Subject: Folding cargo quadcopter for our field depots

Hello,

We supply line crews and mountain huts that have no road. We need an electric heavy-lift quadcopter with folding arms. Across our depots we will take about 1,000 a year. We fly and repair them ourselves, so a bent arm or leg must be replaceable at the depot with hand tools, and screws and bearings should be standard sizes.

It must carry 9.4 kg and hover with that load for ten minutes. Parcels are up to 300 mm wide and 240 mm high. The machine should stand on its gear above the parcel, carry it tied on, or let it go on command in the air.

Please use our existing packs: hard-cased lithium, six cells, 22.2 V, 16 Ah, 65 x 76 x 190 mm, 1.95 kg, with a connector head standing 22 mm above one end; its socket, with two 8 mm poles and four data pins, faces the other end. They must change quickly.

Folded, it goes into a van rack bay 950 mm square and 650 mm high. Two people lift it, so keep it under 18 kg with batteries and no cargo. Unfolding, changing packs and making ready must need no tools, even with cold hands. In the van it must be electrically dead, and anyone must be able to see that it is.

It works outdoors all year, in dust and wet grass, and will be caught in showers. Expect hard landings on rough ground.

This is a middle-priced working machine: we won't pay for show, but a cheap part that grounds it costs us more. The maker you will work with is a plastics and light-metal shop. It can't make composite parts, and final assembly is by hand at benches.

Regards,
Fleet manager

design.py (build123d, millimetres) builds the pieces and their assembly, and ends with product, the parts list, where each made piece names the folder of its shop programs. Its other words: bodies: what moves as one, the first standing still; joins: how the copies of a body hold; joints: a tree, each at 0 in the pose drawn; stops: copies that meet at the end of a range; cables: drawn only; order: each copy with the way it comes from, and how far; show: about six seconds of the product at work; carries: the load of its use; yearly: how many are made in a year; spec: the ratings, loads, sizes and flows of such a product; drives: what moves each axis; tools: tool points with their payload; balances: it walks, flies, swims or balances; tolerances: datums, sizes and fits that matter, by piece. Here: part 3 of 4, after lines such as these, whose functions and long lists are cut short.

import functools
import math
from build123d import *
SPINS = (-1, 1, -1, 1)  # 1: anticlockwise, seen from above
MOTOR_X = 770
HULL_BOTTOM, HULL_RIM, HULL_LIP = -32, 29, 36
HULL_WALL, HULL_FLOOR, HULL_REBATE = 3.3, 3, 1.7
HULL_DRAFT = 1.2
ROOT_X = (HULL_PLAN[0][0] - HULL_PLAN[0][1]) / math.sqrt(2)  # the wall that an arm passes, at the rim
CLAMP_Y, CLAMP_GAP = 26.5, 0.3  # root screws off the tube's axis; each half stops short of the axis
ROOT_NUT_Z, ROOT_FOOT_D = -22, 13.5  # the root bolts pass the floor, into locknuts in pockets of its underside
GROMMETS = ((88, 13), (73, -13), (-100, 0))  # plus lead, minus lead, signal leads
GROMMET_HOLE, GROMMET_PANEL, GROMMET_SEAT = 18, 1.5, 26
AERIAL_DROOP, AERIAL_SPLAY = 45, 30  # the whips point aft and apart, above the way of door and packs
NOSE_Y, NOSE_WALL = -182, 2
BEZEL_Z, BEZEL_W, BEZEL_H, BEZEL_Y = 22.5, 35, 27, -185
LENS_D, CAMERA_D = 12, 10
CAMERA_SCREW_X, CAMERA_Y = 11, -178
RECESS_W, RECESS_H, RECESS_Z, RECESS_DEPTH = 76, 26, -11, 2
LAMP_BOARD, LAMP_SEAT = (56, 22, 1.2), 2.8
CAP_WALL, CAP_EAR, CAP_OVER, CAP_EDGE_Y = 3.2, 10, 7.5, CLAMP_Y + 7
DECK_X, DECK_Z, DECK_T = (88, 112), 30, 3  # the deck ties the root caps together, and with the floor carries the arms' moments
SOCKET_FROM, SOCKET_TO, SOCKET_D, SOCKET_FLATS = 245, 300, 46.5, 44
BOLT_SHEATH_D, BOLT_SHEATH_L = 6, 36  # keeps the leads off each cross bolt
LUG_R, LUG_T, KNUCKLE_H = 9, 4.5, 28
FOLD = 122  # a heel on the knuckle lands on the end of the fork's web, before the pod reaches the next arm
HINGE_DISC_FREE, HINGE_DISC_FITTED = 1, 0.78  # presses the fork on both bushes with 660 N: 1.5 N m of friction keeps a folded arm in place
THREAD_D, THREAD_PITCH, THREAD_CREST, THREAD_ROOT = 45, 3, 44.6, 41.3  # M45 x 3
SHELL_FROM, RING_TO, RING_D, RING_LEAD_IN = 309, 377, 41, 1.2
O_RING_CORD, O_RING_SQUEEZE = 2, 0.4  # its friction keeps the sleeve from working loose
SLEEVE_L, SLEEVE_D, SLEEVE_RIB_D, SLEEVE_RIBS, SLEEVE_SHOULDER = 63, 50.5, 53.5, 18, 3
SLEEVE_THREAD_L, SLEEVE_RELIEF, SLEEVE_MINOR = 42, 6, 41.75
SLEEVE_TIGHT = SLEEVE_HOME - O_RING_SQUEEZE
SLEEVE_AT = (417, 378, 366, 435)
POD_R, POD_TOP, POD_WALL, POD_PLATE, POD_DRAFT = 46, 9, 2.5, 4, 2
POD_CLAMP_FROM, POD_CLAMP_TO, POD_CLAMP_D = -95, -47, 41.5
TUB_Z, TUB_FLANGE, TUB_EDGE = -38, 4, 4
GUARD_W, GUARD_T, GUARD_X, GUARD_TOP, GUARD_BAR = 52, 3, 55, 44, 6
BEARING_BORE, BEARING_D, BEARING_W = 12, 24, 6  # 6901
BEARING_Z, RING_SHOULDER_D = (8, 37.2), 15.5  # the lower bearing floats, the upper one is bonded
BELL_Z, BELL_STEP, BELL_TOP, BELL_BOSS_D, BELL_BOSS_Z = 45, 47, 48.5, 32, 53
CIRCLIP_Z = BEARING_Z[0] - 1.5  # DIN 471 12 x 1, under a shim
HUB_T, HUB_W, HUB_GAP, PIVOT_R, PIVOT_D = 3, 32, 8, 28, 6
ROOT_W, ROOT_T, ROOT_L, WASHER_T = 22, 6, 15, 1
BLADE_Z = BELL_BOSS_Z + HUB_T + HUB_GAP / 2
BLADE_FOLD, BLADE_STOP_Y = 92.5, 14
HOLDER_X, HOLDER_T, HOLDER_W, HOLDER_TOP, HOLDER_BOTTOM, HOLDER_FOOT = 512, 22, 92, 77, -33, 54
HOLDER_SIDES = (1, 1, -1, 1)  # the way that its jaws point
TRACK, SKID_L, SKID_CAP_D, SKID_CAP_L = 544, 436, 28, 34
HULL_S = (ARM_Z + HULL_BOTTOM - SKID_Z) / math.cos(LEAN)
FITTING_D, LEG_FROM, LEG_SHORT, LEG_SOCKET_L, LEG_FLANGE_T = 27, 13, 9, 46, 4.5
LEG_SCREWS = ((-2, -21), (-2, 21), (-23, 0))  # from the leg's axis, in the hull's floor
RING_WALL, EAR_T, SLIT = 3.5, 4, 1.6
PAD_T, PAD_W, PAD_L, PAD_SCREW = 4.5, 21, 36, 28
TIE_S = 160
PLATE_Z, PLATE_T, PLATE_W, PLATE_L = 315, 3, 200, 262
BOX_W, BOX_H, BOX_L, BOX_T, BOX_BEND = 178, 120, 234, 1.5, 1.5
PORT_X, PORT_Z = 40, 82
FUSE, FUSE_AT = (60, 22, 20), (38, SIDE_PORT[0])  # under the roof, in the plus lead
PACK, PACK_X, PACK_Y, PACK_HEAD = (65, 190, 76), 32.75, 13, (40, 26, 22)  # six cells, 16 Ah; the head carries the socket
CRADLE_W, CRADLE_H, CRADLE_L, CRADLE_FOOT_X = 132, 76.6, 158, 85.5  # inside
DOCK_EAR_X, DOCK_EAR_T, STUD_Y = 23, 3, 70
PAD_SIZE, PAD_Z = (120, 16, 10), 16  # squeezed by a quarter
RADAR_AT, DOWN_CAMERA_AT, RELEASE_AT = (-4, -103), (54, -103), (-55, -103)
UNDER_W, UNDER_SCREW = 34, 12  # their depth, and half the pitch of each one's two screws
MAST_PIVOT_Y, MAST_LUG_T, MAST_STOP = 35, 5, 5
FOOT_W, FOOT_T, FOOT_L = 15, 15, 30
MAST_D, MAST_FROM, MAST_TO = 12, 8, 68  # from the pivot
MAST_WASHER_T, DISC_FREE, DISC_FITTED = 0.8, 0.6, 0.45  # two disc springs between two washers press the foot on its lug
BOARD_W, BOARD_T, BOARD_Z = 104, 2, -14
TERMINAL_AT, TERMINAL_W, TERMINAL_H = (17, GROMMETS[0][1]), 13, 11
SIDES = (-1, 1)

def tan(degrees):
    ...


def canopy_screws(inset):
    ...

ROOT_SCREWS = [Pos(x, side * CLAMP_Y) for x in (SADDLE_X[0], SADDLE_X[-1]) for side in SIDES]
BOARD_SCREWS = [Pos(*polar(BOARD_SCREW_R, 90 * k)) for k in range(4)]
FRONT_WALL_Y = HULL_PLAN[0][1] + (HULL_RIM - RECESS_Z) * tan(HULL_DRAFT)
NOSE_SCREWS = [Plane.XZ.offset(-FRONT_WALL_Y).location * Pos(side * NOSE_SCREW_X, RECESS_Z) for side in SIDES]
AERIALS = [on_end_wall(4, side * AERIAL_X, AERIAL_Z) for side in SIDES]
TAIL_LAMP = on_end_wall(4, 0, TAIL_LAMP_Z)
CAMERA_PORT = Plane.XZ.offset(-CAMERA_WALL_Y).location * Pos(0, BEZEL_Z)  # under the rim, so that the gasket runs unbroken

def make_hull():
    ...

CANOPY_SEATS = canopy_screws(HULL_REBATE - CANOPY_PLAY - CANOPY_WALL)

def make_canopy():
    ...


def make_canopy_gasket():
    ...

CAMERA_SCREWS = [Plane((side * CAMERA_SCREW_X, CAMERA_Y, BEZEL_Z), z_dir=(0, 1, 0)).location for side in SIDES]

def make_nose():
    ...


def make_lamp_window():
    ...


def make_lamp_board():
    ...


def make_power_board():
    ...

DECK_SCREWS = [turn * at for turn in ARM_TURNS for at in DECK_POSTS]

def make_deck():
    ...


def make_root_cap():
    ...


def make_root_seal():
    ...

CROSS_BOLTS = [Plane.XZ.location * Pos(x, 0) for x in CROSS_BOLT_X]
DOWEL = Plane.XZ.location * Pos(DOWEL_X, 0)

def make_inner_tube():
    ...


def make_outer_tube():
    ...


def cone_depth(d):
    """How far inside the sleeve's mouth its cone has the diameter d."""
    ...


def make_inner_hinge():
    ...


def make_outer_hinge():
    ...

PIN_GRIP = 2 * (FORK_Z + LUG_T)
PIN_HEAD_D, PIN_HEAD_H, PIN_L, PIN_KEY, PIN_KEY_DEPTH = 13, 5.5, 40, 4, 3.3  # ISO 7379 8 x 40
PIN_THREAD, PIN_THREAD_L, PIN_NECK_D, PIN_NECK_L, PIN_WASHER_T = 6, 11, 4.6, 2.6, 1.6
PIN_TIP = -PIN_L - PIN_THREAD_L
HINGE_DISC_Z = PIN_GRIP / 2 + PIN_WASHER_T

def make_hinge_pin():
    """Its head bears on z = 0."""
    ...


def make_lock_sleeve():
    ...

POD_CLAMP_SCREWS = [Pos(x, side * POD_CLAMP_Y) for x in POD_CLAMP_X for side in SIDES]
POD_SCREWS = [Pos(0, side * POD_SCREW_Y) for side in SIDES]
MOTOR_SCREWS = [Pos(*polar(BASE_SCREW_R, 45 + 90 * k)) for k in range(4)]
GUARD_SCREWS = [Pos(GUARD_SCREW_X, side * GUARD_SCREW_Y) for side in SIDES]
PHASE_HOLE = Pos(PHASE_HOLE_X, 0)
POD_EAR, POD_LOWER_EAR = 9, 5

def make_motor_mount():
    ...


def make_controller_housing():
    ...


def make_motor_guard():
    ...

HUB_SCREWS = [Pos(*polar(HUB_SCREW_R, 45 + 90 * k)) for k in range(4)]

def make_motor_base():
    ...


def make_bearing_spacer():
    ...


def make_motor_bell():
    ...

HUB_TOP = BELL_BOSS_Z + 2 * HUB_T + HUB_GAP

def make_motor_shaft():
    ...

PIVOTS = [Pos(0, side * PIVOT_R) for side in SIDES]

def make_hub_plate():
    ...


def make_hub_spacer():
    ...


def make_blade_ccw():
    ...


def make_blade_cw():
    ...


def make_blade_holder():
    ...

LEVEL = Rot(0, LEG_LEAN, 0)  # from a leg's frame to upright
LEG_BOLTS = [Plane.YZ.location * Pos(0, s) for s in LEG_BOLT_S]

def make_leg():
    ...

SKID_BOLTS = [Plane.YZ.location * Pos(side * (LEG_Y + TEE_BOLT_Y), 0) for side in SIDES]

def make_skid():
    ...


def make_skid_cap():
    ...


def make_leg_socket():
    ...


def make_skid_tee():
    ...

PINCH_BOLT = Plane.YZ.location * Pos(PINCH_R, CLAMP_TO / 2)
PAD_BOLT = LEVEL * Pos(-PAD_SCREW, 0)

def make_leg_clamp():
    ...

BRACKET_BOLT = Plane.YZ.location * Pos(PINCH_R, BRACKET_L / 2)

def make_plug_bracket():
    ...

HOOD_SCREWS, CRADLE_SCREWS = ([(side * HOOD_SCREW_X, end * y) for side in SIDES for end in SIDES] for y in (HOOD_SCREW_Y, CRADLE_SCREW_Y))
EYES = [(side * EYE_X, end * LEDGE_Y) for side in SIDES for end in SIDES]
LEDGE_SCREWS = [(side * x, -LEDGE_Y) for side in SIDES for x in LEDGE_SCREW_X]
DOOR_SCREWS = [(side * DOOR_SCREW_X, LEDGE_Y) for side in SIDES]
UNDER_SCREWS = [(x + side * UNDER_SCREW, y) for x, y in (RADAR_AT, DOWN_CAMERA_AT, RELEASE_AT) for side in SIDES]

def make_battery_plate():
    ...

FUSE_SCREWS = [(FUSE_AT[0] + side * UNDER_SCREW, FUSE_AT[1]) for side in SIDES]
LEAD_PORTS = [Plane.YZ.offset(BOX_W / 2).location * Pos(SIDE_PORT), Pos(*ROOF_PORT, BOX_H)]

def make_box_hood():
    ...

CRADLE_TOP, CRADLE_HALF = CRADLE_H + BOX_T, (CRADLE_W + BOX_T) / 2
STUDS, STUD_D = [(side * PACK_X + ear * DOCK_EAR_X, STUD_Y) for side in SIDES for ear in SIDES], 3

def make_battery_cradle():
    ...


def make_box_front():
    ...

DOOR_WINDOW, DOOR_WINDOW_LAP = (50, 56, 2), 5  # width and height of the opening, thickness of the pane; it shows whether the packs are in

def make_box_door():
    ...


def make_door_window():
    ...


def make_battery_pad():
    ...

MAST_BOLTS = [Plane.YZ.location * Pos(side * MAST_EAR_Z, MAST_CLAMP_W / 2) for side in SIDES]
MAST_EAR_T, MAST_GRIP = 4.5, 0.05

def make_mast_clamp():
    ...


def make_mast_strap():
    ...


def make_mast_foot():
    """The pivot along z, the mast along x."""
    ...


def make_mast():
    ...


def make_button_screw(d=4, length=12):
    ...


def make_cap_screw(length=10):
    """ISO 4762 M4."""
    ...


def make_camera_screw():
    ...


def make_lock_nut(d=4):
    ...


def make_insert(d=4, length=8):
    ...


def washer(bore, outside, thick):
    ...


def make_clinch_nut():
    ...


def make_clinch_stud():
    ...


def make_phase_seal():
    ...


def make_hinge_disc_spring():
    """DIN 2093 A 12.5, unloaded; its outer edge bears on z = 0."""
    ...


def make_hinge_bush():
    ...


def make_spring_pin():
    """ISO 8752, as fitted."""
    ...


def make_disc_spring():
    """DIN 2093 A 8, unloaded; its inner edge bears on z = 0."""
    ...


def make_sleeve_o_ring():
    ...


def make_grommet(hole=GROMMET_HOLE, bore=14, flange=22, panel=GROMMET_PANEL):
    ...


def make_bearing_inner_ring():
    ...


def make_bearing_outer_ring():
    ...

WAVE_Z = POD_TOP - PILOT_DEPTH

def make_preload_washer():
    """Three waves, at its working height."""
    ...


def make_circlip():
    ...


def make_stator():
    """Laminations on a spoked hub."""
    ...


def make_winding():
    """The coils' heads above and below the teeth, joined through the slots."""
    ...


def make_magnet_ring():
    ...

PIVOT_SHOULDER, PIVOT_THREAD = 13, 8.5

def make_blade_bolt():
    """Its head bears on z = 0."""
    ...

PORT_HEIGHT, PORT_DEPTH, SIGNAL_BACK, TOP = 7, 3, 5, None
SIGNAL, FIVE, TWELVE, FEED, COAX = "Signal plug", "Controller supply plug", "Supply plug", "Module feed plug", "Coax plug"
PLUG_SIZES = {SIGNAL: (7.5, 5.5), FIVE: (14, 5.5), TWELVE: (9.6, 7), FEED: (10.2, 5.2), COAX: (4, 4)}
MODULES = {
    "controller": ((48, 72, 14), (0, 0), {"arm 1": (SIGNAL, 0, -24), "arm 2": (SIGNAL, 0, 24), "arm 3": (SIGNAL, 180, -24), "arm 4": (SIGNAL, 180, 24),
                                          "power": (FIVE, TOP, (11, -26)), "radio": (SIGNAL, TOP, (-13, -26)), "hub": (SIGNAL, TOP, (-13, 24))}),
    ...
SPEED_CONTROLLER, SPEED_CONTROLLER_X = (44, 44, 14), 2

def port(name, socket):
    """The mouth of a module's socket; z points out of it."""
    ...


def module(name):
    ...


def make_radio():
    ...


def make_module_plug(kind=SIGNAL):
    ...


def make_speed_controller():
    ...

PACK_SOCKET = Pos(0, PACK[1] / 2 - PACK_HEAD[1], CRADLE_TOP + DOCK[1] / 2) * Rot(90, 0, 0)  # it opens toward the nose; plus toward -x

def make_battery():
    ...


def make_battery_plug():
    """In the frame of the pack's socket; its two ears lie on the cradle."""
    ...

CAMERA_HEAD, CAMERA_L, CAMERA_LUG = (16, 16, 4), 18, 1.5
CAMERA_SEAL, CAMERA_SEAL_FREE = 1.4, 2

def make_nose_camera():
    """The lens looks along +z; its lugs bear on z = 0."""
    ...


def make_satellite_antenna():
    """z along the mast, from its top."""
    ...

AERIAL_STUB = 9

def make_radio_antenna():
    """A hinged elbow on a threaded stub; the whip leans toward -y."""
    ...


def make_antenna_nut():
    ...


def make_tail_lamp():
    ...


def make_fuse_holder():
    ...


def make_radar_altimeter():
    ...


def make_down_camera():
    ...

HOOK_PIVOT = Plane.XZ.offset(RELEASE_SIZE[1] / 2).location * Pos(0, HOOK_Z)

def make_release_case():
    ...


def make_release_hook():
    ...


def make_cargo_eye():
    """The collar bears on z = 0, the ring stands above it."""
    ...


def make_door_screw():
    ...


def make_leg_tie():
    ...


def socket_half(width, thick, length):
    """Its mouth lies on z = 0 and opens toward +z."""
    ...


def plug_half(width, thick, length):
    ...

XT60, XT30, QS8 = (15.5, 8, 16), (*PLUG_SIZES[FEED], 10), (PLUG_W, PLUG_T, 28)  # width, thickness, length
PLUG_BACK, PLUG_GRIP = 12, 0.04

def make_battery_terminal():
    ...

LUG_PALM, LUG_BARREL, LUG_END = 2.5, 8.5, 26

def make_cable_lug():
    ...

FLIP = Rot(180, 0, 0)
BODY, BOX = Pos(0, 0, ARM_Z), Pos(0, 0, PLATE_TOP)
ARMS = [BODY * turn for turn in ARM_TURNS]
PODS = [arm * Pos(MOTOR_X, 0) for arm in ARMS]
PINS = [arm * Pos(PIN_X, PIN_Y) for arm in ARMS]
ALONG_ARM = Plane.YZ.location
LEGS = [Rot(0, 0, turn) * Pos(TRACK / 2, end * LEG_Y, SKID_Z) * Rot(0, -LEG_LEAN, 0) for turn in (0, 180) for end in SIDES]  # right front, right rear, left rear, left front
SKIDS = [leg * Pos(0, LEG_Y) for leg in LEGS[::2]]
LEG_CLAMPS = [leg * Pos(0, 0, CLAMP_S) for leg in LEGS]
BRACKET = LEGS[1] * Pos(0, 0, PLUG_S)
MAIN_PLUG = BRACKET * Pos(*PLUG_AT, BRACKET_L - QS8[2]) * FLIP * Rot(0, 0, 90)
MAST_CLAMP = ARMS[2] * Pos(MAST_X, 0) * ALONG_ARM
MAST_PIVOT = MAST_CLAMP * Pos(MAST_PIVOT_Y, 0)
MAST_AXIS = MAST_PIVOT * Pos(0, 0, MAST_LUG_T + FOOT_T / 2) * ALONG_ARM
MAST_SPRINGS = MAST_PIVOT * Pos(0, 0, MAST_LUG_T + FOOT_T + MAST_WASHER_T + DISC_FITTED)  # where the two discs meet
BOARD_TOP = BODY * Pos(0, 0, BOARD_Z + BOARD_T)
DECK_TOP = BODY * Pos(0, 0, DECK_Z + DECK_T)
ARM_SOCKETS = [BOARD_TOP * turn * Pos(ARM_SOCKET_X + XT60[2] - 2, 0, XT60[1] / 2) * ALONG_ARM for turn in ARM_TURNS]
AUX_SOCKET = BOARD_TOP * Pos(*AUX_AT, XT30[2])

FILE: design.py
TERMINALS = [BOARD_TOP * Pos(TERMINAL_AT[0], side * TERMINAL_AT[1]) for side in SIDES]
FRONT, DOOR = (BOX * Pos(0, side * BOX_L / 2) * Rot(0, 0, side * 90) for side in SIDES)
UNDER = BOX * Pos(0, 0, -PLATE_T)
HOOK = UNDER * Pos(RELEASE_AT) * HOOK_PIVOT
FUSE_SEAT = BOX * Pos(*FUSE_AT, BOX_H - BOX_T)
PACKS = [BOX * Pos(side * PACK_X, PACK_Y) for side in SIDES]
NOSE_FACE = BODY * Plane.XZ.location
BLADES = [[pod * pivot * Pos(0, 0, BLADE_Z) * Rot(0, 0, side * (90 + BLADE_FOLD)) for side, pivot in zip(SIDES, PIVOTS)] for pod in PODS]
HOLDERS = [arm * Plane((HOLDER_X, 0, 0), x_dir=(0, side, 0), z_dir=(side, 0, 0)).location for arm, side in zip(ARMS, HOLDER_SIDES)]
BOX_PORTS = [FRONT * Plane.YZ.location * Pos(side * PORT_X, PORT_Z) for side in SIDES]
ON_DECK = {name: DECK_TOP * Pos(place) for name, (_, place, _) in MODULES.items()}
PORTS = {(name, socket): ON_DECK[name] * port(name, socket) for name in MODULES for socket in MODULES[name][2]}
PLUGS = {kind: {(name, socket): place for (name, socket), place in PORTS.items() if MODULES[name][2][socket][0] == kind} for kind in PLUG_SIZES}
PACK_PLUGS = [pack * PACK_SOCKET for pack in PACKS]
# Bolts through round fittings: the place, and how far head and nut stand from it
ARM_BOLTS = [(arm * at, SOCKET_FLATS / 2) for arm in ARMS for at in CROSS_BOLTS]
GEAR_BOLTS = [*[(leg * LEG_BOLTS[1], FITTING_D / 2 + 0.13) for leg in LEGS], *[(leg * LEG_BOLTS[0], FITTING_D / 2 - 0.3) for leg in LEGS], *[(skid * at, FITTING_D / 2) for skid in SKIDS for at in SKID_BOLTS]]
PINCH_BOLTS = [*[(clamp * PINCH_BOLT, SLIT / 2 + EAR_T - 0.13) for clamp in LEG_CLAMPS], (BRACKET * BRACKET_BOLT, SLIT / 2 + EAR_T - 0.05)]
EAR_BOLTS = [(MAST_CLAMP * at, MAST_EAR_T - 0.08) for at in MAST_BOLTS]


def each(frames, places, z=0, flipped=False):
    """Every place in every frame, at height z."""
    return [frame * place * Pos(0, 0, z) * (FLIP if flipped else Pos()) for frame in frames for place in places]


def spots(points):
    return [Pos(point) for point in points]


def heads(bolts):
    return [at * Pos(0, 0, reach) for at, reach in bolts]


def nuts(bolts):
    return [at * FLIP * Pos(0, 0, reach) for at, reach in bolts]


def copies(piece, places):
    return [place * piece for place in places]


HERE = [Pos()]

if __name__ == "__main__":
    assembly = Compound(children=[
        BODY * make_hull(),  # Hull
        BODY * make_canopy(),  # Canopy
        BODY * make_canopy_gasket(),  # Canopy gasket
        *copies(make_insert(3, 4), each([BODY], canopy_screws(HULL_REBATE) + NOSE_SCREWS, -0.06)),  # Wall insert
        *copies(make_button_screw(3, 8), each([BODY], CANOPY_SEATS)),  # Canopy screw, nylon patch
        BODY * make_nose(),  # Nose
        *copies(make_button_screw(3, 10), each([BODY], NOSE_SCREWS, FRONT_WALL_Y - NOSE_Y - RECESS_DEPTH)),  # Nose screw, nylon patch
        NOSE_FACE * Pos(0, RECESS_Z, -NOSE_Y - RECESS_DEPTH) * make_lamp_window(),  # Lamp window
        NOSE_FACE * Pos(0, RECESS_Z, -NOSE_Y - RECESS_DEPTH - LAMP_SEAT - LAMP_BOARD[2]) * make_lamp_board(),  # Lamp board
        NOSE_FACE * Pos(0, BEZEL_Z, -CAMERA_Y) * make_nose_camera(),  # Nose camera
        *copies(make_camera_screw(), each([BODY], CAMERA_SCREWS, CAMERA_LUG)),  # Camera screw
        BODY * CAMERA_PORT * Pos(0, 0, (CAMERA_SEAL - CAMERA_SEAL_FREE) / 2) * washer(CAMERA_D, CAMERA_D + 3, CAMERA_SEAL_FREE),  # Camera seal
        *copies(make_grommet(), each([BODY], spots(GROMMETS), HULL_BOTTOM + GROMMET_PANEL)),  # Hull grommet
        *copies(make_radio_antenna(), [BODY * at * Rot(0, 0, -side * AERIAL_SPLAY) for side, at in zip(SIDES, AERIALS)]),  # Radio antenna
        *copies(make_antenna_nut(), each([BODY], AERIALS, -HULL_WALL, True)),  # Antenna nut
        BODY * TAIL_LAMP * make_tail_lamp(),  # Tail lamp
        BODY * Pos(0, 0, BOARD_Z) * make_power_board(),  # Power board
        *copies(make_insert(3, 6), each([BODY], BOARD_SCREWS, BOARD_Z)),  # Board insert
        *copies(make_button_screw(3, 8), each([BOARD_TOP], BOARD_SCREWS)),  # Board screw, thread lock
        *copies(socket_half(*XT60), ARM_SOCKETS),  # Arm socket
        *copies(plug_half(*XT60[:2], PLUG_BACK), ARM_SOCKETS),  # Arm plug
        AUX_SOCKET * socket_half(*XT30),  # Avionics socket
        AUX_SOCKET * plug_half(*XT30),  # Avionics plug
        *copies(make_battery_terminal(), TERMINALS),  # Battery terminal
        *copies(make_cable_lug(), each(TERMINALS, HERE, TERMINAL_H)),  # Cable lug
        *copies(make_button_screw(6, 12), each(TERMINALS, HERE, TERMINAL_H + LUG_PALM)),  # Terminal screw, thread lock
        BODY * Pos(0, 0, DECK_Z) * make_deck(),  # Deck
        *copies(make_insert(4, 8), each([BODY], DECK_SCREWS, DECK_Z)),  # Deck insert
        *copies(make_button_screw(4, 10), each([DECK_TOP], DECK_SCREWS)),  # Deck screw, thread lock
        ON_DECK["controller"] * module("controller"),  # Flight controller
        ON_DECK["power"] * module("power"),  # Power module
        ON_DECK["radio"] * make_radio(),  # Radio
        ON_DECK["hub"] * module("hub"),  # Bus hub
        *copies(make_module_plug(SIGNAL), PLUGS[SIGNAL].values()),  # Signal plug
        *copies(make_module_plug(FIVE), PLUGS[FIVE].values()),  # Controller supply plug
        *copies(make_module_plug(TWELVE), PLUGS[TWELVE].values()),  # Supply plug
        *copies(make_module_plug(FEED), PLUGS[FEED].values()),  # Module feed plug
        *copies(make_module_plug(COAX), PLUGS[COAX].values()),  # Coax plug
        *copies(make_inner_tube(), ARMS),  # Inner tube
        *copies(make_root_seal(), [arm * Pos(ROOT_X - HULL_RIM * tan(HULL_DRAFT), 0) * ALONG_ARM for arm in ARMS]),  # Root seal
        *copies(make_root_cap(), ARMS),  # Root cap
        *copies(make_lock_nut(4), each(ARMS, ROOT_SCREWS, ROOT_NUT_Z, True)),  # Root nut
        *copies(make_cap_screw(40), each(ARMS, ROOT_SCREWS, CLAMP_GAP + CAP_EAR - 1)),  # Root bolt
        *copies(make_inner_hinge(), ARMS),  # Inner hinge
        *copies(make_cap_screw(50), heads(ARM_BOLTS)),  # Arm bolt
        *copies(make_lock_nut(4), nuts(ARM_BOLTS)),  # Arm nut
        *copies(washer(4, BOLT_SHEATH_D, BOLT_SHEATH_L), each(ARMS, CROSS_BOLTS, -BOLT_SHEATH_L / 2)),  # Bolt sheath
        *copies(make_outer_hinge(), ARMS),  # Outer hinge
        *copies(make_hinge_bush(), each(PINS, [Pos(), FLIP], KNUCKLE_H / 2)),  # Hinge bush
        *copies(make_hinge_pin(), each(PINS, HERE, PIN_GRIP / 2)),  # Hinge pin
        *copies(washer(8.4, 16, PIN_WASHER_T), each(PINS, [FLIP], PIN_GRIP / 2)),  # Fork washer
        *copies(make_hinge_disc_spring(), each(PINS, [FLIP], HINGE_DISC_Z)),  # Hinge disc spring
        *copies(washer(6.4, 12, PIN_WASHER_T), each(PINS, [FLIP], HINGE_DISC_Z + HINGE_DISC_FITTED)),  # Hinge washer
        *copies(make_lock_nut(PIN_THREAD), each(PINS, [FLIP], HINGE_DISC_Z + HINGE_DISC_FITTED + PIN_WASHER_T)),  # Hinge nut
        *copies(make_outer_tube(), ARMS),  # Outer tube
        *copies(make_spring_pin(), each(ARMS, [DOWEL])),  # Tube dowel
        *copies(make_sleeve_o_ring(), each(ARMS, [ALONG_ARM], RING_TO + O_RING_CORD / 2)),  # Sleeve O-ring
        *copies(make_lock_sleeve(), [arm * ALONG_ARM * Pos(0, 0, x) for arm, x in zip(ARMS, SLEEVE_AT)]),  # Lock sleeve
        *copies(make_motor_mount(), PODS),  # Motor mount
        *copies(make_controller_housing(), PODS),  # Controller housing
        *copies(make_cap_screw(14), each(PODS, POD_CLAMP_SCREWS, -POD_LOWER_EAR, True)),  # Pod clamp screw, thread lock
        *copies(make_cap_screw(12), each(PODS, POD_SCREWS, -TUB_FLANGE, True)),  # Pod screw, thread lock
        *copies(make_speed_controller(), each(PODS, [Pos(SPEED_CONTROLLER_X, 0)], TUB_Z + POD_WALL)),  # Speed controller
        *copies(make_motor_guard(), PODS),  # Motor guard
        *copies(make_button_screw(3, 8), each(PODS, GUARD_SCREWS, TUB_Z - GUARD_T, True)),  # Guard screw, thread lock
        *copies(make_motor_base(), PODS),  # Motor base
        *copies(make_phase_seal(), each(PODS, [PHASE_HOLE], POD_TOP)),  # Phase lead seal
        *copies(make_cap_screw(10), each(PODS, MOTOR_SCREWS, POD_TOP - POD_PLATE, True)),  # Motor screw, thread lock
        *copies(make_stator(), PODS),  # Motor stator
        *copies(make_winding(), PODS),  # Motor winding
        *copies(make_bearing_outer_ring(), each(PODS, [Pos(0, 0, z) for z in BEARING_Z])),  # Bearing outer ring
        *copies(make_bearing_inner_ring(), each(PODS, [Pos(0, 0, z) for z in BEARING_Z])),  # Bearing inner ring
        *copies(make_bearing_spacer(), each(PODS, HERE, BEARING_Z[0] + BEARING_W)),  # Bearing spacer
        *copies(make_preload_washer(), each(PODS, HERE, WAVE_Z)),  # Preload washer
        *copies(washer(12, 18, 0.5), each(PODS, HERE, CIRCLIP_Z + 1)),  # Shaft shim
        *copies(make_circlip(), each(PODS, HERE, CIRCLIP_Z)),  # Shaft circlip
        *copies(make_motor_shaft(), PODS),  # Motor shaft
        *copies(make_motor_bell(), PODS),  # Motor bell
        *copies(make_magnet_ring(), PODS),  # Motor rotor
        *copies(make_hub_plate(), each(PODS, [Pos(0, 0, z) for z in (BELL_BOSS_Z, HUB_TOP - HUB_T)])),  # Hub plate
        *copies(make_hub_spacer(), each(PODS, HERE, BELL_BOSS_Z + HUB_T)),  # Hub spacer
        *copies(make_cap_screw(20), each(PODS, HUB_SCREWS, HUB_TOP)),  # Hub screw, thread lock
        *copies(make_blade_bolt(), each(PODS, PIVOTS, BELL_BOSS_Z, True)),  # Blade bolt
        *copies(make_lock_nut(5), each(PODS, PIVOTS, HUB_TOP)),  # Blade nut
        *copies(washer(6.2, 20, WASHER_T), each(PODS, [pivot * Pos(0, 0, z) for pivot in PIVOTS for z in (-HUB_GAP / 2, ROOT_T / 2)], BLADE_Z)),  # Friction washer
        *copies(make_blade_ccw(), BLADES[1] + BLADES[3]),  # Propeller blade CCW
        *copies(make_blade_cw(), BLADES[0] + BLADES[2]),  # Propeller blade CW
        *copies(make_blade_holder(), HOLDERS),  # Blade holder
        *copies(make_leg_socket(), each(LEGS, HERE, HULL_S)),  # Leg socket
        *copies(make_button_screw(4, 14), each(LEGS, [Pos(0, 0, HULL_S) * LEVEL * at for at in spots(LEG_SCREWS)], HULL_FLOOR)),  # Socket screw
        *copies(make_lock_nut(4), each(LEGS, [Pos(0, 0, HULL_S) * LEVEL * at for at in spots(LEG_SCREWS)], -LEG_FLANGE_T, True)),  # Socket nut
        *copies(make_leg(), LEGS),  # Leg
        *copies(make_leg_tie(), each(LEGS, HERE, TIE_S)),  # Leg tie
        *copies(make_skid_tee(), LEGS),  # Skid tee
        *copies(make_skid(), SKIDS),  # Skid
        *copies(make_skid_cap(), each(SKIDS, [Rot(90 * side, 0, 0) for side in SIDES], SKID_L / 2 - SKID_CAP_L + 4)),  # Skid cap
        *copies(make_button_screw(4, 35), heads(GEAR_BOLTS)),  # Gear bolt
        *copies(make_lock_nut(4), nuts(GEAR_BOLTS)),  # Gear nut

        *copies(make_leg_clamp(), LEG_CLAMPS),  # Leg clamp
        BRACKET * make_plug_bracket(),  # Plug bracket
        *copies(make_button_screw(4, 16), heads(PINCH_BOLTS)),  # Pinch screw
        *copies(make_lock_nut(4), nuts(PINCH_BOLTS)),  # Pinch nut
        MAIN_PLUG * socket_half(*QS8),  # Main socket
        MAIN_PLUG * plug_half(*QS8[:2], PLUG_BACK),  # Arming plug
        BOX * make_battery_plate(),  # Battery plate
        *copies(make_button_screw(4, 14), each(LEG_CLAMPS, [PAD_BOLT], -PLATE_T, True)),  # Plate screw
        *copies(make_lock_nut(4), each(LEG_CLAMPS, [PAD_BOLT], PAD_T)),  # Plate nut
        BOX * make_box_hood(),  # Box hood
        *copies(make_clinch_nut(), each([BOX], spots(HOOD_SCREWS), BOX_T)),  # Hood nut
        *copies(make_button_screw(3, 8), each([UNDER], spots(HOOD_SCREWS + CRADLE_SCREWS), 0, True)),  # Hood screw, thread lock
        FUSE_SEAT * make_fuse_holder(),  # Main fuse
        *copies(make_button_screw(3, 8), each([BOX], spots(FUSE_SCREWS), BOX_H)),  # Fuse screw, nylon patch
        FRONT * make_box_front(),  # Box front
        *copies(make_button_screw(3, 5), each([BOX], spots(LEDGE_SCREWS), BOX_T)),  # Ledge screw, thread lock
        DOOR * make_box_door(),  # Box door
        DOOR * Pos(-BOX_T - DOOR_WINDOW[2], 0, BOX_H / 2) * Plane.YZ.location * make_door_window(),  # Door window
        *copies(make_door_screw(), each([BOX], spots(DOOR_SCREWS), BOX_T)),  # Door screw, nylon patch
        *copies(make_grommet(), BOX_PORTS),  # Box grommet
        *copies(make_clinch_nut(), each([UNDER], spots(DOOR_SCREWS), 0, True)),  # Door nut
        *copies(make_grommet(), each([BOX], LEAD_PORTS)),  # Lead grommet
        DOOR * Pos(-BOX_T - PAD_SIZE[2], 0, PAD_Z) * Plane.YZ.location * make_battery_pad(),  # Battery pad
        BOX * make_battery_cradle(),  # Battery cradle
        *copies(make_clinch_nut(), each([BOX], spots(CRADLE_SCREWS), 2 * BOX_T)),  # Cradle nut
        *copies(make_clinch_stud(), each([BOX], spots(STUDS), CRADLE_H)),  # Plug stud
        *copies(make_battery_plug(), PACK_PLUGS),  # Battery plug
        *copies(make_lock_nut(3), each([BOX], spots(STUDS), CRADLE_TOP + DOCK_EAR_T)),  # Plug nut
        *copies(make_battery(), PACKS),  # Battery
        *copies(make_cargo_eye(), each([UNDER], spots(EYES), 0, True)),  # Cargo eye
        *copies(make_lock_nut(4), [BOX * Pos(x, y, BOX_T * (y < 0)) for x, y in EYES]),  # Eye nut
        UNDER * Pos(RADAR_AT) * make_radar_altimeter(),  # Radar altimeter
        UNDER * Pos(DOWN_CAMERA_AT) * make_down_camera(),  # Down camera
        UNDER * Pos(RELEASE_AT) * make_release_case(),  # Release case
        HOOK * make_release_hook(),  # Release hook
        *copies(make_button_screw(3, 8), each([BOX], spots(UNDER_SCREWS))),  # Fitting screw, nylon patch
        MAST_CLAMP * make_mast_clamp(),  # Mast clamp
        MAST_CLAMP * Rot(0, 0, 180) * make_mast_strap(),  # Mast strap
        *copies(make_button_screw(3, 10), nuts(EAR_BOLTS)),  # Mast clamp screw, thread lock
        *copies(make_insert(3, 4), heads(EAR_BOLTS)),  # Mast clamp insert
        MAST_PIVOT * Pos(0, 0, MAST_LUG_T + FOOT_T / 2) * make_mast_foot(),  # Mast foot
        MAST_PIVOT * FLIP * make_button_screw(4, 30),  # Mast pivot screw
        *copies(make_disc_spring(), each([MAST_SPRINGS], [FLIP, Pos()])),  # Mast disc spring
        *copies(washer(4.3, 9, MAST_WASHER_T), each([MAST_SPRINGS], [FLIP, Pos()], DISC_FITTED)),  # Mast washer
        MAST_SPRINGS * Pos(0, 0, DISC_FITTED + MAST_WASHER_T) * make_lock_nut(4),  # Mast pivot nut
        MAST_AXIS * Pos(0, 0, MAST_FROM) * make_mast(),  # Mast
        MAST_AXIS * Pos(0, 0, MAST_TO) * make_satellite_antenna(),  # Satellite antenna
    ])


# ---- The product


def at(place, x=0, y=0, z=0):
    return [round(v, 3) for v in (place * Pos(x, y, z)).position]


def way(place, x=0, y=0, z=1):
    return [round(v, 5) for v in ((place * Pos(x, y, z)).position - place.position).normalized()]


def of(name, k=0, count=1):
    """The copies of a piece that belong to arm or leg k."""
    return [f"{name}-{k * count + n + 1}" for n in range(count)]


def one(name, k=0):
    return f"{name}-{k + 1}"


def blades(k):
    return of("Propeller blade CCW" if SPINS[k] > 0 else "Propeller blade CW", k // 2, 2)


def made(folder, material, finish, **more):
    return {"folder": folder, "material": material, "finish": finish, **more}


def bought(name, material, finish, grams, **more):
    return {"bought": name, "material": material, "finish": finish, "grams": grams, **more}


def standard(name, finish, *roles):
    return {role: {"bought": name, "finish": finish} for role in roles}


def thread(male, d, pitch, place, z0, z1):
    return {"male": male, "d": d, "pitch": pitch, "from": at(place, z=z0), "to": at(place, z=z1)}


NYLON, ALLOY, SHEET, DIE_CAST = "PA6-GF30", "aluminium 6061-T6", "aluminium 5052-H32", "aluminium A380"
BLACK, ANODISED, PAINTED, RUBBER, BRIGHT, DARK = "#1b1b1d plastic", "black anodised", "#1e1e21 paint", "black rubber", "stainless steel", "blackened steel"
HUNG = [thread(False, 3, 0.5, Pos(side * UNDER_SCREW, 0), 0, -7) for side in SIDES]
STATOR = "wound stator of brushless outrunner motor 8122, 100 KV, 44.4 V, 36 slots, sensorless"
RELEASE = "electric payload release with a closed throat, CAN servo with potentiometer, 12 V, 1.5 N m, 4 N m and 2.5 A at stall, 20 kg"
GROMMET = bought("rubber grommet for a 18 mm hole, 18 x 14, 1.5 mm panel", "rubber", RUBBER, 1, flexible=True)

PIECES = {
    "Hull": made("hull", NYLON, BLACK),
    "Canopy": made("canopy", "ASA", "#c4101c gloss plastic"),
    "Nose": made("nose", "ASA", "#232325 plastic"),
    "Lamp window": made("lamp_window", "acrylic", "#2a2a2e plastic"),  # smoked: it lets the lamps through
    "Lamp board": made("lamp_board", "FR4", "green"),
    "Power board": made("power_board", "FR4", "green"),
    "Deck": made("deck", "phenolic laminate", "#2b2b2b plastic"),
    "Root cap": made("root_cap", NYLON, BLACK),
    "Root seal": made("root_seal", "rubber EPDM", RUBBER),
    "Inner tube": made("inner_tube", ALLOY, ANODISED),
    "Outer tube": made("outer_tube", ALLOY, ANODISED),
    "Inner hinge": made("inner_hinge", NYLON, BLACK),
    "Outer hinge": made("outer_hinge", NYLON, BLACK),
    "Lock sleeve": made("lock_sleeve", NYLON, BLACK, threads=[thread(False, THREAD_D, THREAD_PITCH, Pos(), cone_depth(THREAD_D), SLEEVE_THREAD_L)]),
    "Motor mount": made("motor_mount", DIE_CAST, PAINTED),
    "Controller housing": made("controller_housing", DIE_CAST, PAINTED),
    "Motor guard": made("motor_guard", SHEET, ANODISED),
    "Motor base": made("motor_base", ALLOY, ANODISED),
    "Bearing spacer": made("bearing_spacer", ALLOY, "aluminium"),
    "Motor bell": made("motor_bell", ALLOY, ANODISED),
    "Motor shaft": made("motor_shaft", "stainless steel 303", BRIGHT),
    "Hub plate": made("hub_plate", ALLOY, ANODISED),
    "Hub spacer": made("hub_spacer", ALLOY, ANODISED),
    "Propeller blade CCW": made("blade_ccw", NYLON, "#242426 plastic"),
    "Propeller blade CW": made("blade_cw", NYLON, "#242426 plastic"),
    "Blade holder": made("blade_holder", "foam", "#19191a foam"),
    "Leg socket": made("leg_socket", NYLON, BLACK),
    "Leg": made("leg", ALLOY, ANODISED),
    "Skid tee": made("skid_tee", NYLON, BLACK),
    "Skid": made("skid", ALLOY, ANODISED),
    "Skid cap": made("skid_cap", "rubber EPDM", RUBBER),
    "Leg clamp": made("leg_clamp", NYLON, BLACK),
    "Plug bracket": made("plug_bracket", NYLON, BLACK),
    "Battery plate": made("battery_plate", ALLOY, ANODISED),
    "Box hood": made("box_hood", SHEET, PAINTED),
    "Box front": made("box_front", SHEET, PAINTED),
    "Box door": made("box_door", SHEET, PAINTED),
    "Door window": made("door_window", "acrylic", "clear"),
    "Battery cradle": made("battery_cradle", SHEET, "aluminium"),  # bare, to show up through the door's window when the packs are out
    "Battery pad": made("battery_pad", "foam", "#19191a foam"),
    "Mast clamp": made("mast_clamp", NYLON, BLACK),
    "Mast strap": made("mast_strap", NYLON, BLACK),
    "Mast foot": made("mast_foot", ALLOY, ANODISED),
    "Mast": made("mast", ALLOY, ANODISED),
    "Motor stator": bought(STATOR, "electrical steel", "dark grey steel", 281),
    "Motor winding": bought(STATOR, "copper", "copper", 134),
    "Motor rotor": bought("rotor ring of brushless outrunner motor 8122, 42 magnets", "steel", DARK, 190),
    "Speed controller": bought("field-oriented speed controller, 12 cells, 80 A, potted", "epoxy", BLACK, 70),
    "Flight controller": bought("flight controller with gyroscopes, accelerometers and barometer, 5 V", "aluminium", "dark grey paint", 85),
    "Power module": bought("power module, 18 to 60 V in, 5 V 3 A and 12 V 5 A out from separate converters, each outlet with its own current limit", "aluminium", "dark grey paint", 45),
    "Radio": bought("control, telemetry and video radio with two camera inputs and fan, 12 V 6 W", "aluminium", "dark grey paint", 75),
    "Bus hub": bought("CAN bus hub, 12 V 5 A, with a resettable fuse in each outlet", "ABS", BLACK, 30),
    "Nose camera": bought("FPV camera, 12 V 1.5 W", "ABS", "#0c0c10 gloss plastic", 12),
    "Down camera": bought("downward camera, 12 V 2 W", "ABS", BLACK, 45, threads=HUNG),
    "Radar altimeter": bought("radar altimeter, CAN, 12 V 1.5 W", "ABS", BLACK, 35, threads=HUNG),
    "Release case": bought(RELEASE, "aluminium", ANODISED, 85, threads=HUNG),
    "Release hook": bought(RELEASE, "aluminium", "#b01818 paint", 5),
    "Satellite antenna": bought("satellite receiver with compass, CAN, 62 mm", "ASA", "white plastic", 45),
    "Radio antenna": bought("whip antenna 2.4 GHz with hinged elbow and bulkhead stub", "TPE", BLACK, 14, threads=[thread(True, 6, 0.75, Pos(), 0, -AERIAL_STUB)]),
    "Tail lamp": bought("status lamp, 12 V 1 W, self-adhesive", "PC", "clear", 8),
    "Battery": bought("smart lithium polymer battery pack in a hard case, 6 cells, 22.2 V 16 Ah, 15 C, with protection and thermistor, reports charge, current, cells and temperature on isolated CAN", "lithium polymer", "#30343c plastic", 1950),
    "Main fuse": bought("MIDI fuse 150 A 58 V in a covered holder with M6 studs", "PA6", BLACK, 40, threads=HUNG),
    "Main socket": bought("QS8-S anti-spark socket, 180 A", "PA6", "orange plastic", 22),
    "Arming plug": bought("QS8 bridge plug, the main switch, 180 A", "PA6", "orange plastic", 20),
    "Battery plug": bought("floating blind-mate battery plug with flange, two 8 mm poles of 180 A and four data pins", "PA6", BLACK, 28),
    SIGNAL: bought("keyed latching crimp plug, 1.25 mm pitch, 1 A a pole", "PA6", "white plastic", 0.3),
    FIVE: bought("keyed latching crimp plug, 2 mm pitch, six poles, 3 A a pole", "PA6", "white plastic", 0.6),
    TWELVE: bought("keyed latching crimp plug, 3 mm pitch, four poles, 5 A a pole", "PA6", BLACK, 0.8),
    FEED: bought("XT30 plug, 15 A", "PA6", "yellow plastic", 1),
    COAX: bought("MMCX coaxial plug, 50 ohm", "brass", "gold", 0.6),
    "Arm socket": bought("XT60PW board socket, 60 A", "PA6", "yellow plastic", 4),
    "Arm plug": bought("XT60 plug, 60 A", "PA6", "yellow plastic", 3.5),
    "Avionics socket": bought("XT30 board socket, 15 A", "PA6", "yellow plastic", 1.2),
    "Avionics plug": bought("XT30 plug, 15 A", "PA6", "yellow plastic", 1),
    "Battery terminal": bought("solder terminal M6, 13 x 13, 25 pins, 250 A", "brass", "tin", 14, threads=[thread(False, 6, 1, Pos(), 0, TERMINAL_H)]),
    "Cable lug": bought("bare tube lug 16 mm2, M6", "copper, tinned", "tin", 7),
    "Canopy gasket": bought("silicone sponge cord 1.5", "silicone", RUBBER, 1.5, flexible=True),
    "Camera seal": bought("EPDM sponge washer 10 x 13 x 2", "foam", "#19191a foam", 0.03),
    **{name: GROMMET for name in ("Hull grommet", "Box grommet", "Lead grommet")},
    "Phase lead seal": bought("multi-hole cable sealing plug for a 12 mm hole, 12.8 x 6, three holes of 4", "rubber EPDM", RUBBER, 0.6),
    "Bolt sheath": bought("nylon tube 6 x 4, 36 long", "PA6", BLACK, 0.6),
    "Leg tie": bought("cable tie 4.8 x 200, nylon, 220 N", "PA6", BLACK, 0.8, flexible=True),
    "Hinge bush": bought("flanged plain bush 8 x 10 x 7.5, flange 15, plastic", "filled pa6 with solid lubricant", "dark grey plastic", 0.45),
    "Hinge pin": bought("shoulder screw 8 x 40, M6, ISO 7379, stainless A2", "stainless steel 304", BRIGHT, 23, threads=[thread(True, PIN_THREAD, 1, Pos(), -PIN_L - PIN_NECK_L, PIN_TIP)]),
    "Hinge disc spring": bought("disc spring DIN 2093 A, 12.5 x 6.2 x 0.7, 660 N, stainless", "stainless spring steel 301", BRIGHT, 0.5, flexible=True),
    "Tube dowel": bought("slotted spring pin ISO 8752 4 x 40, heavy duty, 11.24 kN, stainless", "stainless spring steel 301", BRIGHT, 2.4),
    "Mast disc spring": bought("disc spring DIN 2093 A, 8 x 4.2 x 0.4, 210 N, stainless", "stainless spring steel 301", BRIGHT, 0.11, flexible=True),
    "Shaft shim": bought("shim ring 12 x 18 x 0.5, steel, DIN 988", "steel", "bright steel", 0.55),
    "Preload washer": bought("wave spring washer 20.4 x 23.6 x 0.25, for a 24 mm bearing bore, 25 N", "spring steel", "bright steel", 0.22, flexible=True),
    "Shaft circlip": bought("shaft circlip DIN 471 12 x 1, groove 11.5 x 1.1", "spring steel", DARK, 0.5),
    "Friction washer": bought("ptfe washer 6.2 x 20 x 1", "PTFE", "white plastic", 0.6),
    "Blade bolt": bought("low-head shoulder screw 6 x 13, M5, 12.9", "alloy steel 12.9", DARK, 6, threads=[thread(True, 5, 0.8, Pos(), -PIVOT_SHOULDER, -PIVOT_SHOULDER - PIVOT_THREAD)]),
    "Cargo eye": bought("eye bolt M4, 40 kg, stainless A2", "stainless steel 304", BRIGHT, 5, threads=[thread(True, 4, 0.7, Pos(), 0, -12)]),
    "Door screw, nylon patch": bought("knurled thumb screw M3 x 8, with collar, head 12 x 7.5", "stainless steel 303", BRIGHT, 3.6, threads=[thread(True, 3, 0.5, Pos(), 0, -8)]),
    **standard("BEARING 6901", "bright steel", "Bearing outer ring", "Bearing inner ring"),
    **standard("ISO7380 M3x5", BRIGHT, "Ledge screw, thread lock"),
    **standard("ISO7380 M3x8", DARK, "Canopy screw, nylon patch", "Board screw, thread lock", "Guard screw, thread lock", "Hood screw, thread lock", "Fitting screw, nylon patch", "Fuse screw, nylon patch"),
    **standard("ISO7380 M3x10", DARK, "Nose screw, nylon patch", "Mast clamp screw, thread lock"),
    **standard("ISO7380 M4x10", DARK, "Deck screw, thread lock"),
    **standard("ISO7380 M4x14", DARK, "Socket screw", "Plate screw"),
    **standard("ISO7380 M4x16", DARK, "Pinch screw"),
    **standard("ISO7380 M4x30", DARK, "Mast pivot screw"),
    **standard("ISO7380 M4x35", DARK, "Gear bolt"),
    **standard("ISO7380 M6x12", BRIGHT, "Terminal screw, thread lock"),
    **standard("ISO4762 M4x10", DARK, "Motor screw, thread lock"),
    **standard("ISO4762 M4x12", DARK, "Pod screw, thread lock"),
    **standard("ISO4762 M4x14", DARK, "Pod clamp screw, thread lock"),
    **standard("ISO4762 M4x20", DARK, "Hub screw, thread lock"),
    **standard("ISO4762 M4x40", DARK, "Root bolt"),
    **standard("ISO4762 M4x50", BRIGHT, "Arm bolt"),
    **standard("TAPPING 2.2x6.5", DARK, "Camera screw"),
    **standard("ISO10511 M3", BRIGHT, "Plug nut"),
    **standard("ISO10511 M4", DARK, "Root nut", "Socket nut", "Gear nut", "Pinch nut", "Plate nut", "Mast pivot nut"),
    **standard("ISO10511 M4", BRIGHT, "Arm nut", "Eye nut"),
    **standard("ISO7040 M5", DARK, "Blade nut"),
    **standard("ISO7040 M6", DARK, "Hinge nut"),
    **standard("ISO7089 M4", BRIGHT, "Mast washer"),
    **standard("ISO7089 M6", DARK, "Hinge washer"),
    **standard("ISO7089 M8", DARK, "Fork washer"),
    **standard("ISO4035 M6x0.75", "brass", "Antenna nut"),
    **standard("INSERT M3x4", "brass", "Wall insert", "Mast clamp insert"),
    **standard("INSERT M3x6", "brass", "Board insert"),
    **standard("INSERT M4x8", "brass", "Deck insert"),
    **standard("CLINCH M3", BRIGHT, "Hood nut", "Cradle nut", "Door nut"),
    **standard("STUD M3x10", BRIGHT, "Plug stud"),
    **standard("ORING 34.5x2", RUBBER, "Sleeve O-ring"),
}

ARM_NAMES = ("front right", "rear right", "rear left", "front left")
ARM_PIECES = {"Outer hinge": 1, "Hinge bush": 2, "Outer tube": 1, "Tube dowel": 1, "Sleeve O-ring": 1, "Motor mount": 1, "Controller housing": 1, "Pod clamp screw, thread lock": 4, "Pod screw, thread lock": 2, "Speed controller": 1,
              "Motor guard": 1, "Guard screw, thread lock": 2, "Motor base": 1, "Phase lead seal": 1, "Motor screw, thread lock": 4, "Motor stator": 1, "Motor winding": 1, "Bearing outer ring": 2, "Preload washer": 1}
ROTOR_PIECES = {"Motor bell": 1, "Motor rotor": 1, "Motor shaft": 1, "Bearing inner ring": 2, "Bearing spacer": 1, "Shaft shim": 1, "Shaft circlip": 1,
                "Hub plate": 2, "Hub spacer": 1, "Hub screw, thread lock": 4, "Blade bolt": 2, "Blade nut": 2, "Friction washer": 4}
ROTOR_TORQUE, ROTOR_PEAK, ROTOR_RPM, PAYLOAD_KG, HOOK_SWING, HOLDER_OFF = 2.8, 5.5, 3500, 9.4, 80, 120
MODULE_COPIES = {"controller": "Flight controller-1", "power": "Power module-1", "radio": "Radio-1", "hub": "Bus hub-1"}
UPWARD, DOWNWARD = [0, 0, 1], [0, 0, -1]

bodies = {"frame": ["Hull-1"], "mast": ["Mast foot-1", "Mast-1", "Satellite antenna-1"], "hook": ["Release hook-1"]}
joints = [
    {"name": "mast", "type": "hinge", "on": "frame", "moves": "mast", "at": at(MAST_PIVOT), "axis": way(MAST_PIVOT), "range": [0, 90], "holds_by": ["Mast clamp-1", "Mast foot-1"]},
    {"name": "release", "type": "hinge", "on": "frame", "moves": "hook", "at": at(HOOK), "axis": way(HOOK), "range": [0, HOOK_SWING]},
]
stops = [{"joint": "mast", "at": end, "between": ["Mast foot-1", "Mast clamp-1"]} for end in (0, 90)]
drives = [{"joint": "release", "by": ["Release case-1", "Release hook-1"], "rated": 1.5, "peak": 4, "speed": 200}]
joins = [
    *[[insert, "Hull-1", "press"] for insert in of("Wall insert", 0, 8) + of("Board insert", 0, 4)],  # all inserts are knurled, and melted in
    *[[piece, "Deck-1", "glue"] for piece in MODULE_COPIES.values()],  # on double-sided foam tape
    *[[piece, "Power board-1", "solder"] for piece in of("Arm socket", 0, 4) + of("Battery terminal", 0, 2) + ["Avionics socket-1"]],
    *[[insert, "Mast clamp-1", "press"] for insert in of("Mast clamp insert", 0, 2)],
    *[[nut, "Box hood-1", "press"] for nut in of("Hood nut", 0, 4)],
    *[[piece, "Battery cradle-1", "press"] for piece in of("Cradle nut", 0, 4) + of("Plug stud", 0, 4)],
    *[[nut, "Battery plate-1", "press"] for nut in of("Door nut", 0, 2)],
    *[[cap, one("Skid", n // 2), "press"] for n, cap in enumerate(of("Skid cap", 0, 4))],
    ["Lamp window-1", "Nose-1", "glue"], ["Lamp board-1", "Nose-1", "glue"], ["Tail lamp-1", "Hull-1", "glue"], ["Battery pad-1", "Box door-1", "glue"], ["Door window-1", "Box door-1", "glue"],
    ["Main socket-1", "Plug bracket-1", "glue"], ["Plug bracket-1", "Leg-2", "clamp"],
    ["Avionics plug-1", "Avionics socket-1", "press"], ["Arming plug-1", "Main socket-1", "press"],  # all plugs hold by their sprung contacts or a latch, and pull out by hand
    *[[plug, pack, "press"] for plug, pack in zip(of("Battery plug", 0, 2), of("Battery", 0, 2))],
    *[[one(kind, n), MODULE_COPIES[name], "press"] for kind in PLUGS for n, (name, _) in enumerate(PLUGS[kind])],
    ["Mast-1", "Mast foot-1", "glue"], ["Satellite antenna-1", "Mast-1", "glue"],
]
for k, name in enumerate(ARM_NAMES):
    arm, rotor, sleeve, holder = (f"{name} {link}" for link in ("arm", "rotor", "sleeve", "holder"))
    bodies[arm] = [copy for piece, count in ARM_PIECES.items() for copy in of(piece, k, count)]
    bodies[rotor] = [copy for piece, count in ROTOR_PIECES.items() for copy in of(piece, k, count)]
    bodies[sleeve], bodies[holder] = of("Lock sleeve", k), of("Blade holder", k)
    slide = [SLEEVE_AT[k] + SLEEVE_L - MOTOR_X - POD_CLAMP_FROM, SLEEVE_AT[k] - SLEEVE_TIGHT]
    joints += [
        {"name": f"{name} fold", "type": "hinge", "on": "frame", "moves": arm, "at": at(PINS[k]), "axis": DOWNWARD, "range": [0, FOLD], "holds_by": [one("Inner hinge", k), of("Hinge bush", k, 2)[1]]},
        {"name": sleeve, "type": "turn-slide", "on": arm, "moves": sleeve, "at": at(ARMS[k], SLEEVE_AT[k]), "axis": way(ARMS[k], -1, 0, 0), "range": slide},  # it slides free, but screws on for its last 45 mm, and so locks the fold
        {"name": holder, "type": "slide", "on": arm, "moves": holder, "at": at(HOLDERS[k]), "axis": way(HOLDERS[k], -1, 0, 0), "range": [0, HOLDER_OFF], "loose": True},
        {"name": rotor, "type": "hinge", "on": arm, "moves": rotor, "at": at(PODS[k], z=BELL_Z), "axis": [0, 0, SPINS[k]]},
    ]
    stops += [{"joint": f"{name} fold", "at": 0, "between": [one("Outer tube", k), one("Inner hinge", k)]}, {"joint": f"{name} fold", "at": FOLD, "between": [one("Outer hinge", k), one("Inner hinge", k)]},
              {"joint": f"{sleeve}.slide", "at": slide[0], "between": [one("Lock sleeve", k), one("Motor mount", k)]}, {"joint": f"{sleeve}.slide", "at": slide[1], "between": [one("Lock sleeve", k), one("Inner hinge", k)]}]
    drives.append({"joint": rotor, "by": [one("Motor stator", k), one("Motor rotor", k)], "rated": ROTOR_TORQUE, "peak": ROTOR_PEAK, "speed": 6 * ROTOR_RPM})
    for n, side in enumerate(SIDES):
        blade = f"{name} blade {n + 1}"
        bodies[blade] = [blades(k)[n]]
        joints.append({"name": blade, "type": "hinge", "on": rotor, "moves": blade, "at": at(BLADES[k][n]), "axis": [0, 0, -side], "range": [0, 2 * BLADE_FOLD], "holds_by": [of("Friction washer", k, 4)[2 * n], blades(k)[n]]})
        stops += [{"joint": blade, "at": end, "between": [blades(k)[n], one("Hub spacer", k)]} for end in (0, 2 * BLADE_FOLD)]
    joins += [[one(a, k), one(b, k), how] for a, b, how in (
        ("Root seal", "Inner tube", "press"), ("Outer tube", "Outer hinge", "glue"), ("Tube dowel", "Outer hinge", "press"),
        ("Sleeve O-ring", "Outer tube", "press"), ("Shaft circlip", "Motor shaft", "snap"), ("Speed controller", "Controller housing", "glue"),
        ("Phase lead seal", "Motor base", "press"), ("Motor stator", "Motor base", "glue"), ("Motor rotor", "Motor bell", "glue"), ("Motor shaft", "Motor bell", "press"), ("Arm plug", "Arm socket", "press"), ("Leg clamp", "Leg", "clamp"), ("Leg tie", "Leg", "clamp"))]
    joins.append([one("Inner tube", k), one("Inner hinge", k), "glue"])  # bedded in epoxy under the cross bolts, so that the locked arm has no play
    joins += [[bush, one("Outer hinge", k), "press"] for bush in of("Hinge bush", k, 2)]
    joins += [[insert, one("Root cap", k), "press"] for insert in of("Deck insert", k, 2)]
    joins.append([of("Bearing outer ring", k, 2)[1], one("Motor base", k), "glue"])


def put(names, origin=UPWARD, travel=40, **more):
    return {"put": [names] if isinstance(names, str) else names, "from": origin, "travel": travel, **more}


def led(name, *moves):
    return {"put": [name], "path": list(moves)}


def group(name, steps, origin=UPWARD, travel=60):
    return [{"group": name, "steps": steps}, put("@" + name, origin, travel)]


def singly(name, places, travel=20, first=0):
    """Each copy comes along its own z axis."""
    return [put(one(name, first + n), way(place), travel) for n, place in enumerate(places)]


def bolted(screw, nut, bolts, first, travel):
    return singly(screw, heads(bolts), travel, first) + singly(nut, nuts(bolts), 12, first)


def gear_steps():
    steps = []
    for k, leg in enumerate(LEGS):
        below = way(leg, z=-1)
        steps += [put(one("Leg socket", k), DOWNWARD), put(of("Socket screw", k, 3), UPWARD, 90), put(of("Socket nut", k, 3), DOWNWARD, 14), put(one("Leg", k), below, 60), *bolted("Gear bolt", "Gear nut", GEAR_BOLTS[k:k + 1], k, 40)]
        if k == 1:
            steps += [*group("plug bracket", [put("Plug bracket-1"), put("Main socket-1", way(leg), 40)], below, 400), *bolted("Pinch screw", "Pinch nut", PINCH_BOLTS[4:], 4, 20)]
        steps += [put(one("Leg clamp", k), below, 360), *bolted("Pinch screw", "Pinch nut", PINCH_BOLTS[k:k + 1], k, 20), put(one("Leg tie", k), below, 180), put(one("Skid tee", k), below, 50), *bolted("Gear bolt", "Gear nut", GEAR_BOLTS[4 + k:5 + k], 4 + k, 40)]
    steps += [put(of("Skid", 0, 2), [0, -1, 0], SKID_L), *bolted("Gear bolt", "Gear nut", GEAR_BOLTS[8:], 8, 40)]
    return steps + singly("Skid cap", each(SKIDS, [Rot(90 * side, 0, 0) for side in SIDES]), 40)


def arm_steps(k):
    out = way(ARMS[k], 1, 0, 0)
    lower, upper = zip(of("Bearing outer ring", k, 2), of("Bearing inner ring", k, 2))
    bell = [put(one("Motor bell", k)), put(one("Motor rotor", k), DOWNWARD), put(one("Motor shaft", k), UPWARD, 60)]
    motor = [put(one("Motor base", k)), put(one("Phase lead seal", k), DOWNWARD), put(list(upper), DOWNWARD), put(of("Motor stator", k) + of("Motor winding", k)), *group(f"bell {k + 1}", bell),
             *[put(names, DOWNWARD) for names in (one("Bearing spacer", k), list(lower), one("Shaft shim", k), one("Shaft circlip", k), one("Preload washer", k))], put(one("Motor mount", k), DOWNWARD), put(of("Motor screw, thread lock", k, 4), DOWNWARD)]
    housing = [put(one("Controller housing", k)), put(one("Speed controller", k), UPWARD, 50)]
    knuckle = [put(one("Outer hinge", k)), *[put(bush, origin, 12) for bush, origin in zip(of("Hinge bush", k, 2), (UPWARD, DOWNWARD))]]
    return [
        put(one("Root seal", k), out, 20), put(one("Inner tube", k), out, 110), *group(f"root cap {k + 1}", [put(one("Root cap", k)), put(of("Deck insert", k, 2))]), put(of("Root bolt", k, 4), UPWARD, 70),
        put(of("Bolt sheath", k, 2), out, 50), put(one("Inner hinge", k), out, 60), *bolted("Arm bolt", "Arm nut", ARM_BOLTS[2 * k:2 * k + 2], 2 * k, 60),
        *group(f"knuckle {k + 1}", knuckle, way(ARMS[k], 1, -1, 0), 70), put(one("Hinge pin", k), UPWARD, 60), *[put(one(name, k), DOWNWARD, 14) for name in ("Fork washer", "Hinge disc spring", "Hinge washer", "Hinge nut")],
        put(one("Outer tube", k), out, 80), put(one("Tube dowel", k), way(ARMS[k] * DOWEL), 50), put(one("Sleeve O-ring", k), out, 360), put(one("Lock sleeve", k), out, 380),
        *group(f"motor {k + 1}", motor), *group(f"housing {k + 1}", housing, DOWNWARD), put(of("Pod clamp screw, thread lock", k, 4) + of("Pod screw, thread lock", k, 2), DOWNWARD, 60),
        put(one("Motor guard", k), out, 50), put(of("Guard screw, thread lock", k, 2), DOWNWARD),
    ]


def propeller_steps(k):
    plates, washers = of("Hub plate", k, 2), of("Friction washer", k, 4)
    hub = [put(plates[0]), put(of("Blade bolt", k, 2), DOWNWARD), put(washers[::2]), put(one("Hub spacer", k)), *[put(blade) for blade in blades(k)[::SPINS[k]]], put(washers[1::2]), put(plates[1]), put(of("Blade nut", k, 2))]
    return [*group(f"propeller {k + 1}", hub), put(of("Hub screw, thread lock", k, 4)), put(one("Blade holder", k), way(HOLDERS[k], -1, 0, 0), HOLDER_OFF)]


CRADLE_STEPS = [put("Battery cradle-1"), put(of("Cradle nut", 0, 4), UPWARD, 10), put(of("Plug stud", 0, 4), DOWNWARD, 12), put(of("Battery plug", 0, 2)), put(of("Plug nut", 0, 4))]
BOX_STEPS = [
    put("Battery plate-1"), put(of("Door nut", 0, 2), DOWNWARD, 10), put(["Radar altimeter-1", "Down camera-1"], DOWNWARD), put(["Release case-1", "Release hook-1"], DOWNWARD), put(of("Fitting screw, nylon patch", 0, 6)),
    *group("hood", [put("Box hood-1"), put(of("Hood nut", 0, 4), UPWARD, 10), *singly("Lead grommet", LEAD_PORTS, 12), put("Main fuse-1", DOWNWARD, 20), put(of("Fuse screw, nylon patch", 0, 2))], UPWARD, 30), put(of("Hood screw, thread lock", 0, 4), DOWNWARD),
    {"group": "cradle", "steps": CRADLE_STEPS}, led("@cradle", [0, 0, 5], [0, BOX_L, 0]), put(of("Hood screw, thread lock", 1, 4), DOWNWARD),
    *group("front", [put("Box front-1"), put(of("Box grommet", 0, 2), [0, -1, 0], 12)], [0, -1, 0], 30), put(of("Ledge screw, thread lock", 0, 4), UPWARD, 15), put(of("Cargo eye", 0, 4), DOWNWARD), put(of("Eye nut", 0, 4), UPWARD, 15),
]
NOSE_STEPS = [put("Nose-1"), put("Lamp window-1", [0, -1, 0]), put(["Lamp board-1", "Nose camera-1"], [0, 1, 0]), put(of("Camera screw", 0, 2) + ["Camera seal-1"], [0, 1, 0])]
BOARD_STEPS = [put("Power board-1"), put(of("Arm socket", 0, 4) + of("Battery terminal", 0, 2) + ["Avionics socket-1"])]
MAST_STEPS = [put("Mast foot-1"), put("Mast-1", way(MAST_AXIS)), put("Satellite antenna-1", way(MAST_AXIS))]

order = [
    put("Hull-1"), put(of("Board insert", 0, 4), UPWARD, 60), put(of("Root nut", 0, 16), DOWNWARD, 15), *singly("Wall insert", canopy_screws(HULL_REBATE) + NOSE_SCREWS), put(of("Hull grommet", 0, 3), UPWARD, 12),
    *gear_steps(),
    *group("power board", BOARD_STEPS), put(of("Board screw, thread lock", 0, 4), UPWARD, 60), put(of("Cable lug", 0, 2), UPWARD, 60), put(of("Terminal screw, thread lock", 0, 2), UPWARD, 60),
    *singly("Arm plug", ARM_SOCKETS, 9), put("Avionics plug-1", UPWARD, 50),
    *singly("Radio antenna", AERIALS), *singly("Antenna nut", each(HERE, AERIALS, 0, True), 12), put("Tail lamp-1", way(TAIL_LAMP)),
    *[step for k in range(4) for step in arm_steps(k)],
    *group("box", BOX_STEPS, DOWNWARD, 300), put(of("Plate screw", 0, 4), DOWNWARD), *[led(nut, [0, 0, 10], [0, 40 * end, 0]) for nut, end in zip(of("Plate nut", 0, 4), (-1, 1, 1, -1))],
    *group("nose", NOSE_STEPS, [0, -1, 0], 60), put(of("Nose screw, nylon patch", 0, 2), [0, -1, 0]),
    *group("mast clamp", [put("Mast clamp-1"), *singly("Mast clamp insert", heads(EAR_BOLTS), 10)], way(MAST_CLAMP, 1, 0, 0), 40), put("Mast strap-1", way(MAST_CLAMP, -1, 0, 0)), *singly("Mast clamp screw, thread lock", nuts(EAR_BOLTS)),
    *group("mast", MAST_STEPS, way(MAST_AXIS), 40), put("Mast pivot screw-1", way(MAST_PIVOT, z=-1), 32),
    *[put(name, way(MAST_PIVOT), 12) for name in ("Mast washer-1", *of("Mast disc spring", 0, 2), "Mast washer-2", "Mast pivot nut-1")],
    put("Deck-1"), put(of("Deck screw, thread lock", 0, 8)), put(list(MODULE_COPIES.values())),
    *[led(one(kind, n), [(PORT_DEPTH + 1) * v for v in way(place)], [0, 0, 40]) for kind in PLUGS for n, place in enumerate(PLUGS[kind].values())],
    put("Canopy gasket-1"), put("Canopy-1", UPWARD, 60), *singly("Canopy screw, nylon patch", CANOPY_SEATS),
    *[put(pack, [0, 1, 0], 240) for pack in of("Battery", 0, 2)],
    *group("door", [put("Box door-1"), put("Door window-1", [0, -1, 0]), put("Battery pad-1", [0, -1, 0])], [0, 1, 0], 30), put(of("Door screw, nylon patch", 0, 2), UPWARD, 12),
    *[step for k in range(4) for step in propeller_steps(k)],
    put("Arming plug-1", way(MAIN_PLUG), 20),
]


def point(place, x=0, y=0, z=0):
    return (place * Pos(x, y, z)).position


def lead(d, corners, colour="black", bodies=("frame",), change=0):
    """A cable along straight runs, with a bend of a little over three diameters at each corner. It belongs to the second body from corner `change` on."""
    through = [(0, corners[0], corners[1] - corners[0])]
    for n, (a, b, c) in enumerate(zip(corners, corners[1:], corners[2:]), 1):
        into, out = (b - a).normalized(), (c - b).normalized()
        reach = BEND_RADII * d * tan(into.get_angle(out) / 2)
        through += [(n, b - into * reach, into), (n, b + out * reach, out)] if reach > 1 else [(n, b, into + out)]
    through.append((len(corners) - 1, corners[-1], corners[-1] - corners[-2]))
    return {"d": d, "finish": f"{colour} rubber", "through": [[bodies[-1 if n >= change else 0], [round(v, 2) for v in p], [round(v, 4) for v in t.normalized()]] for n, p, t in through]}
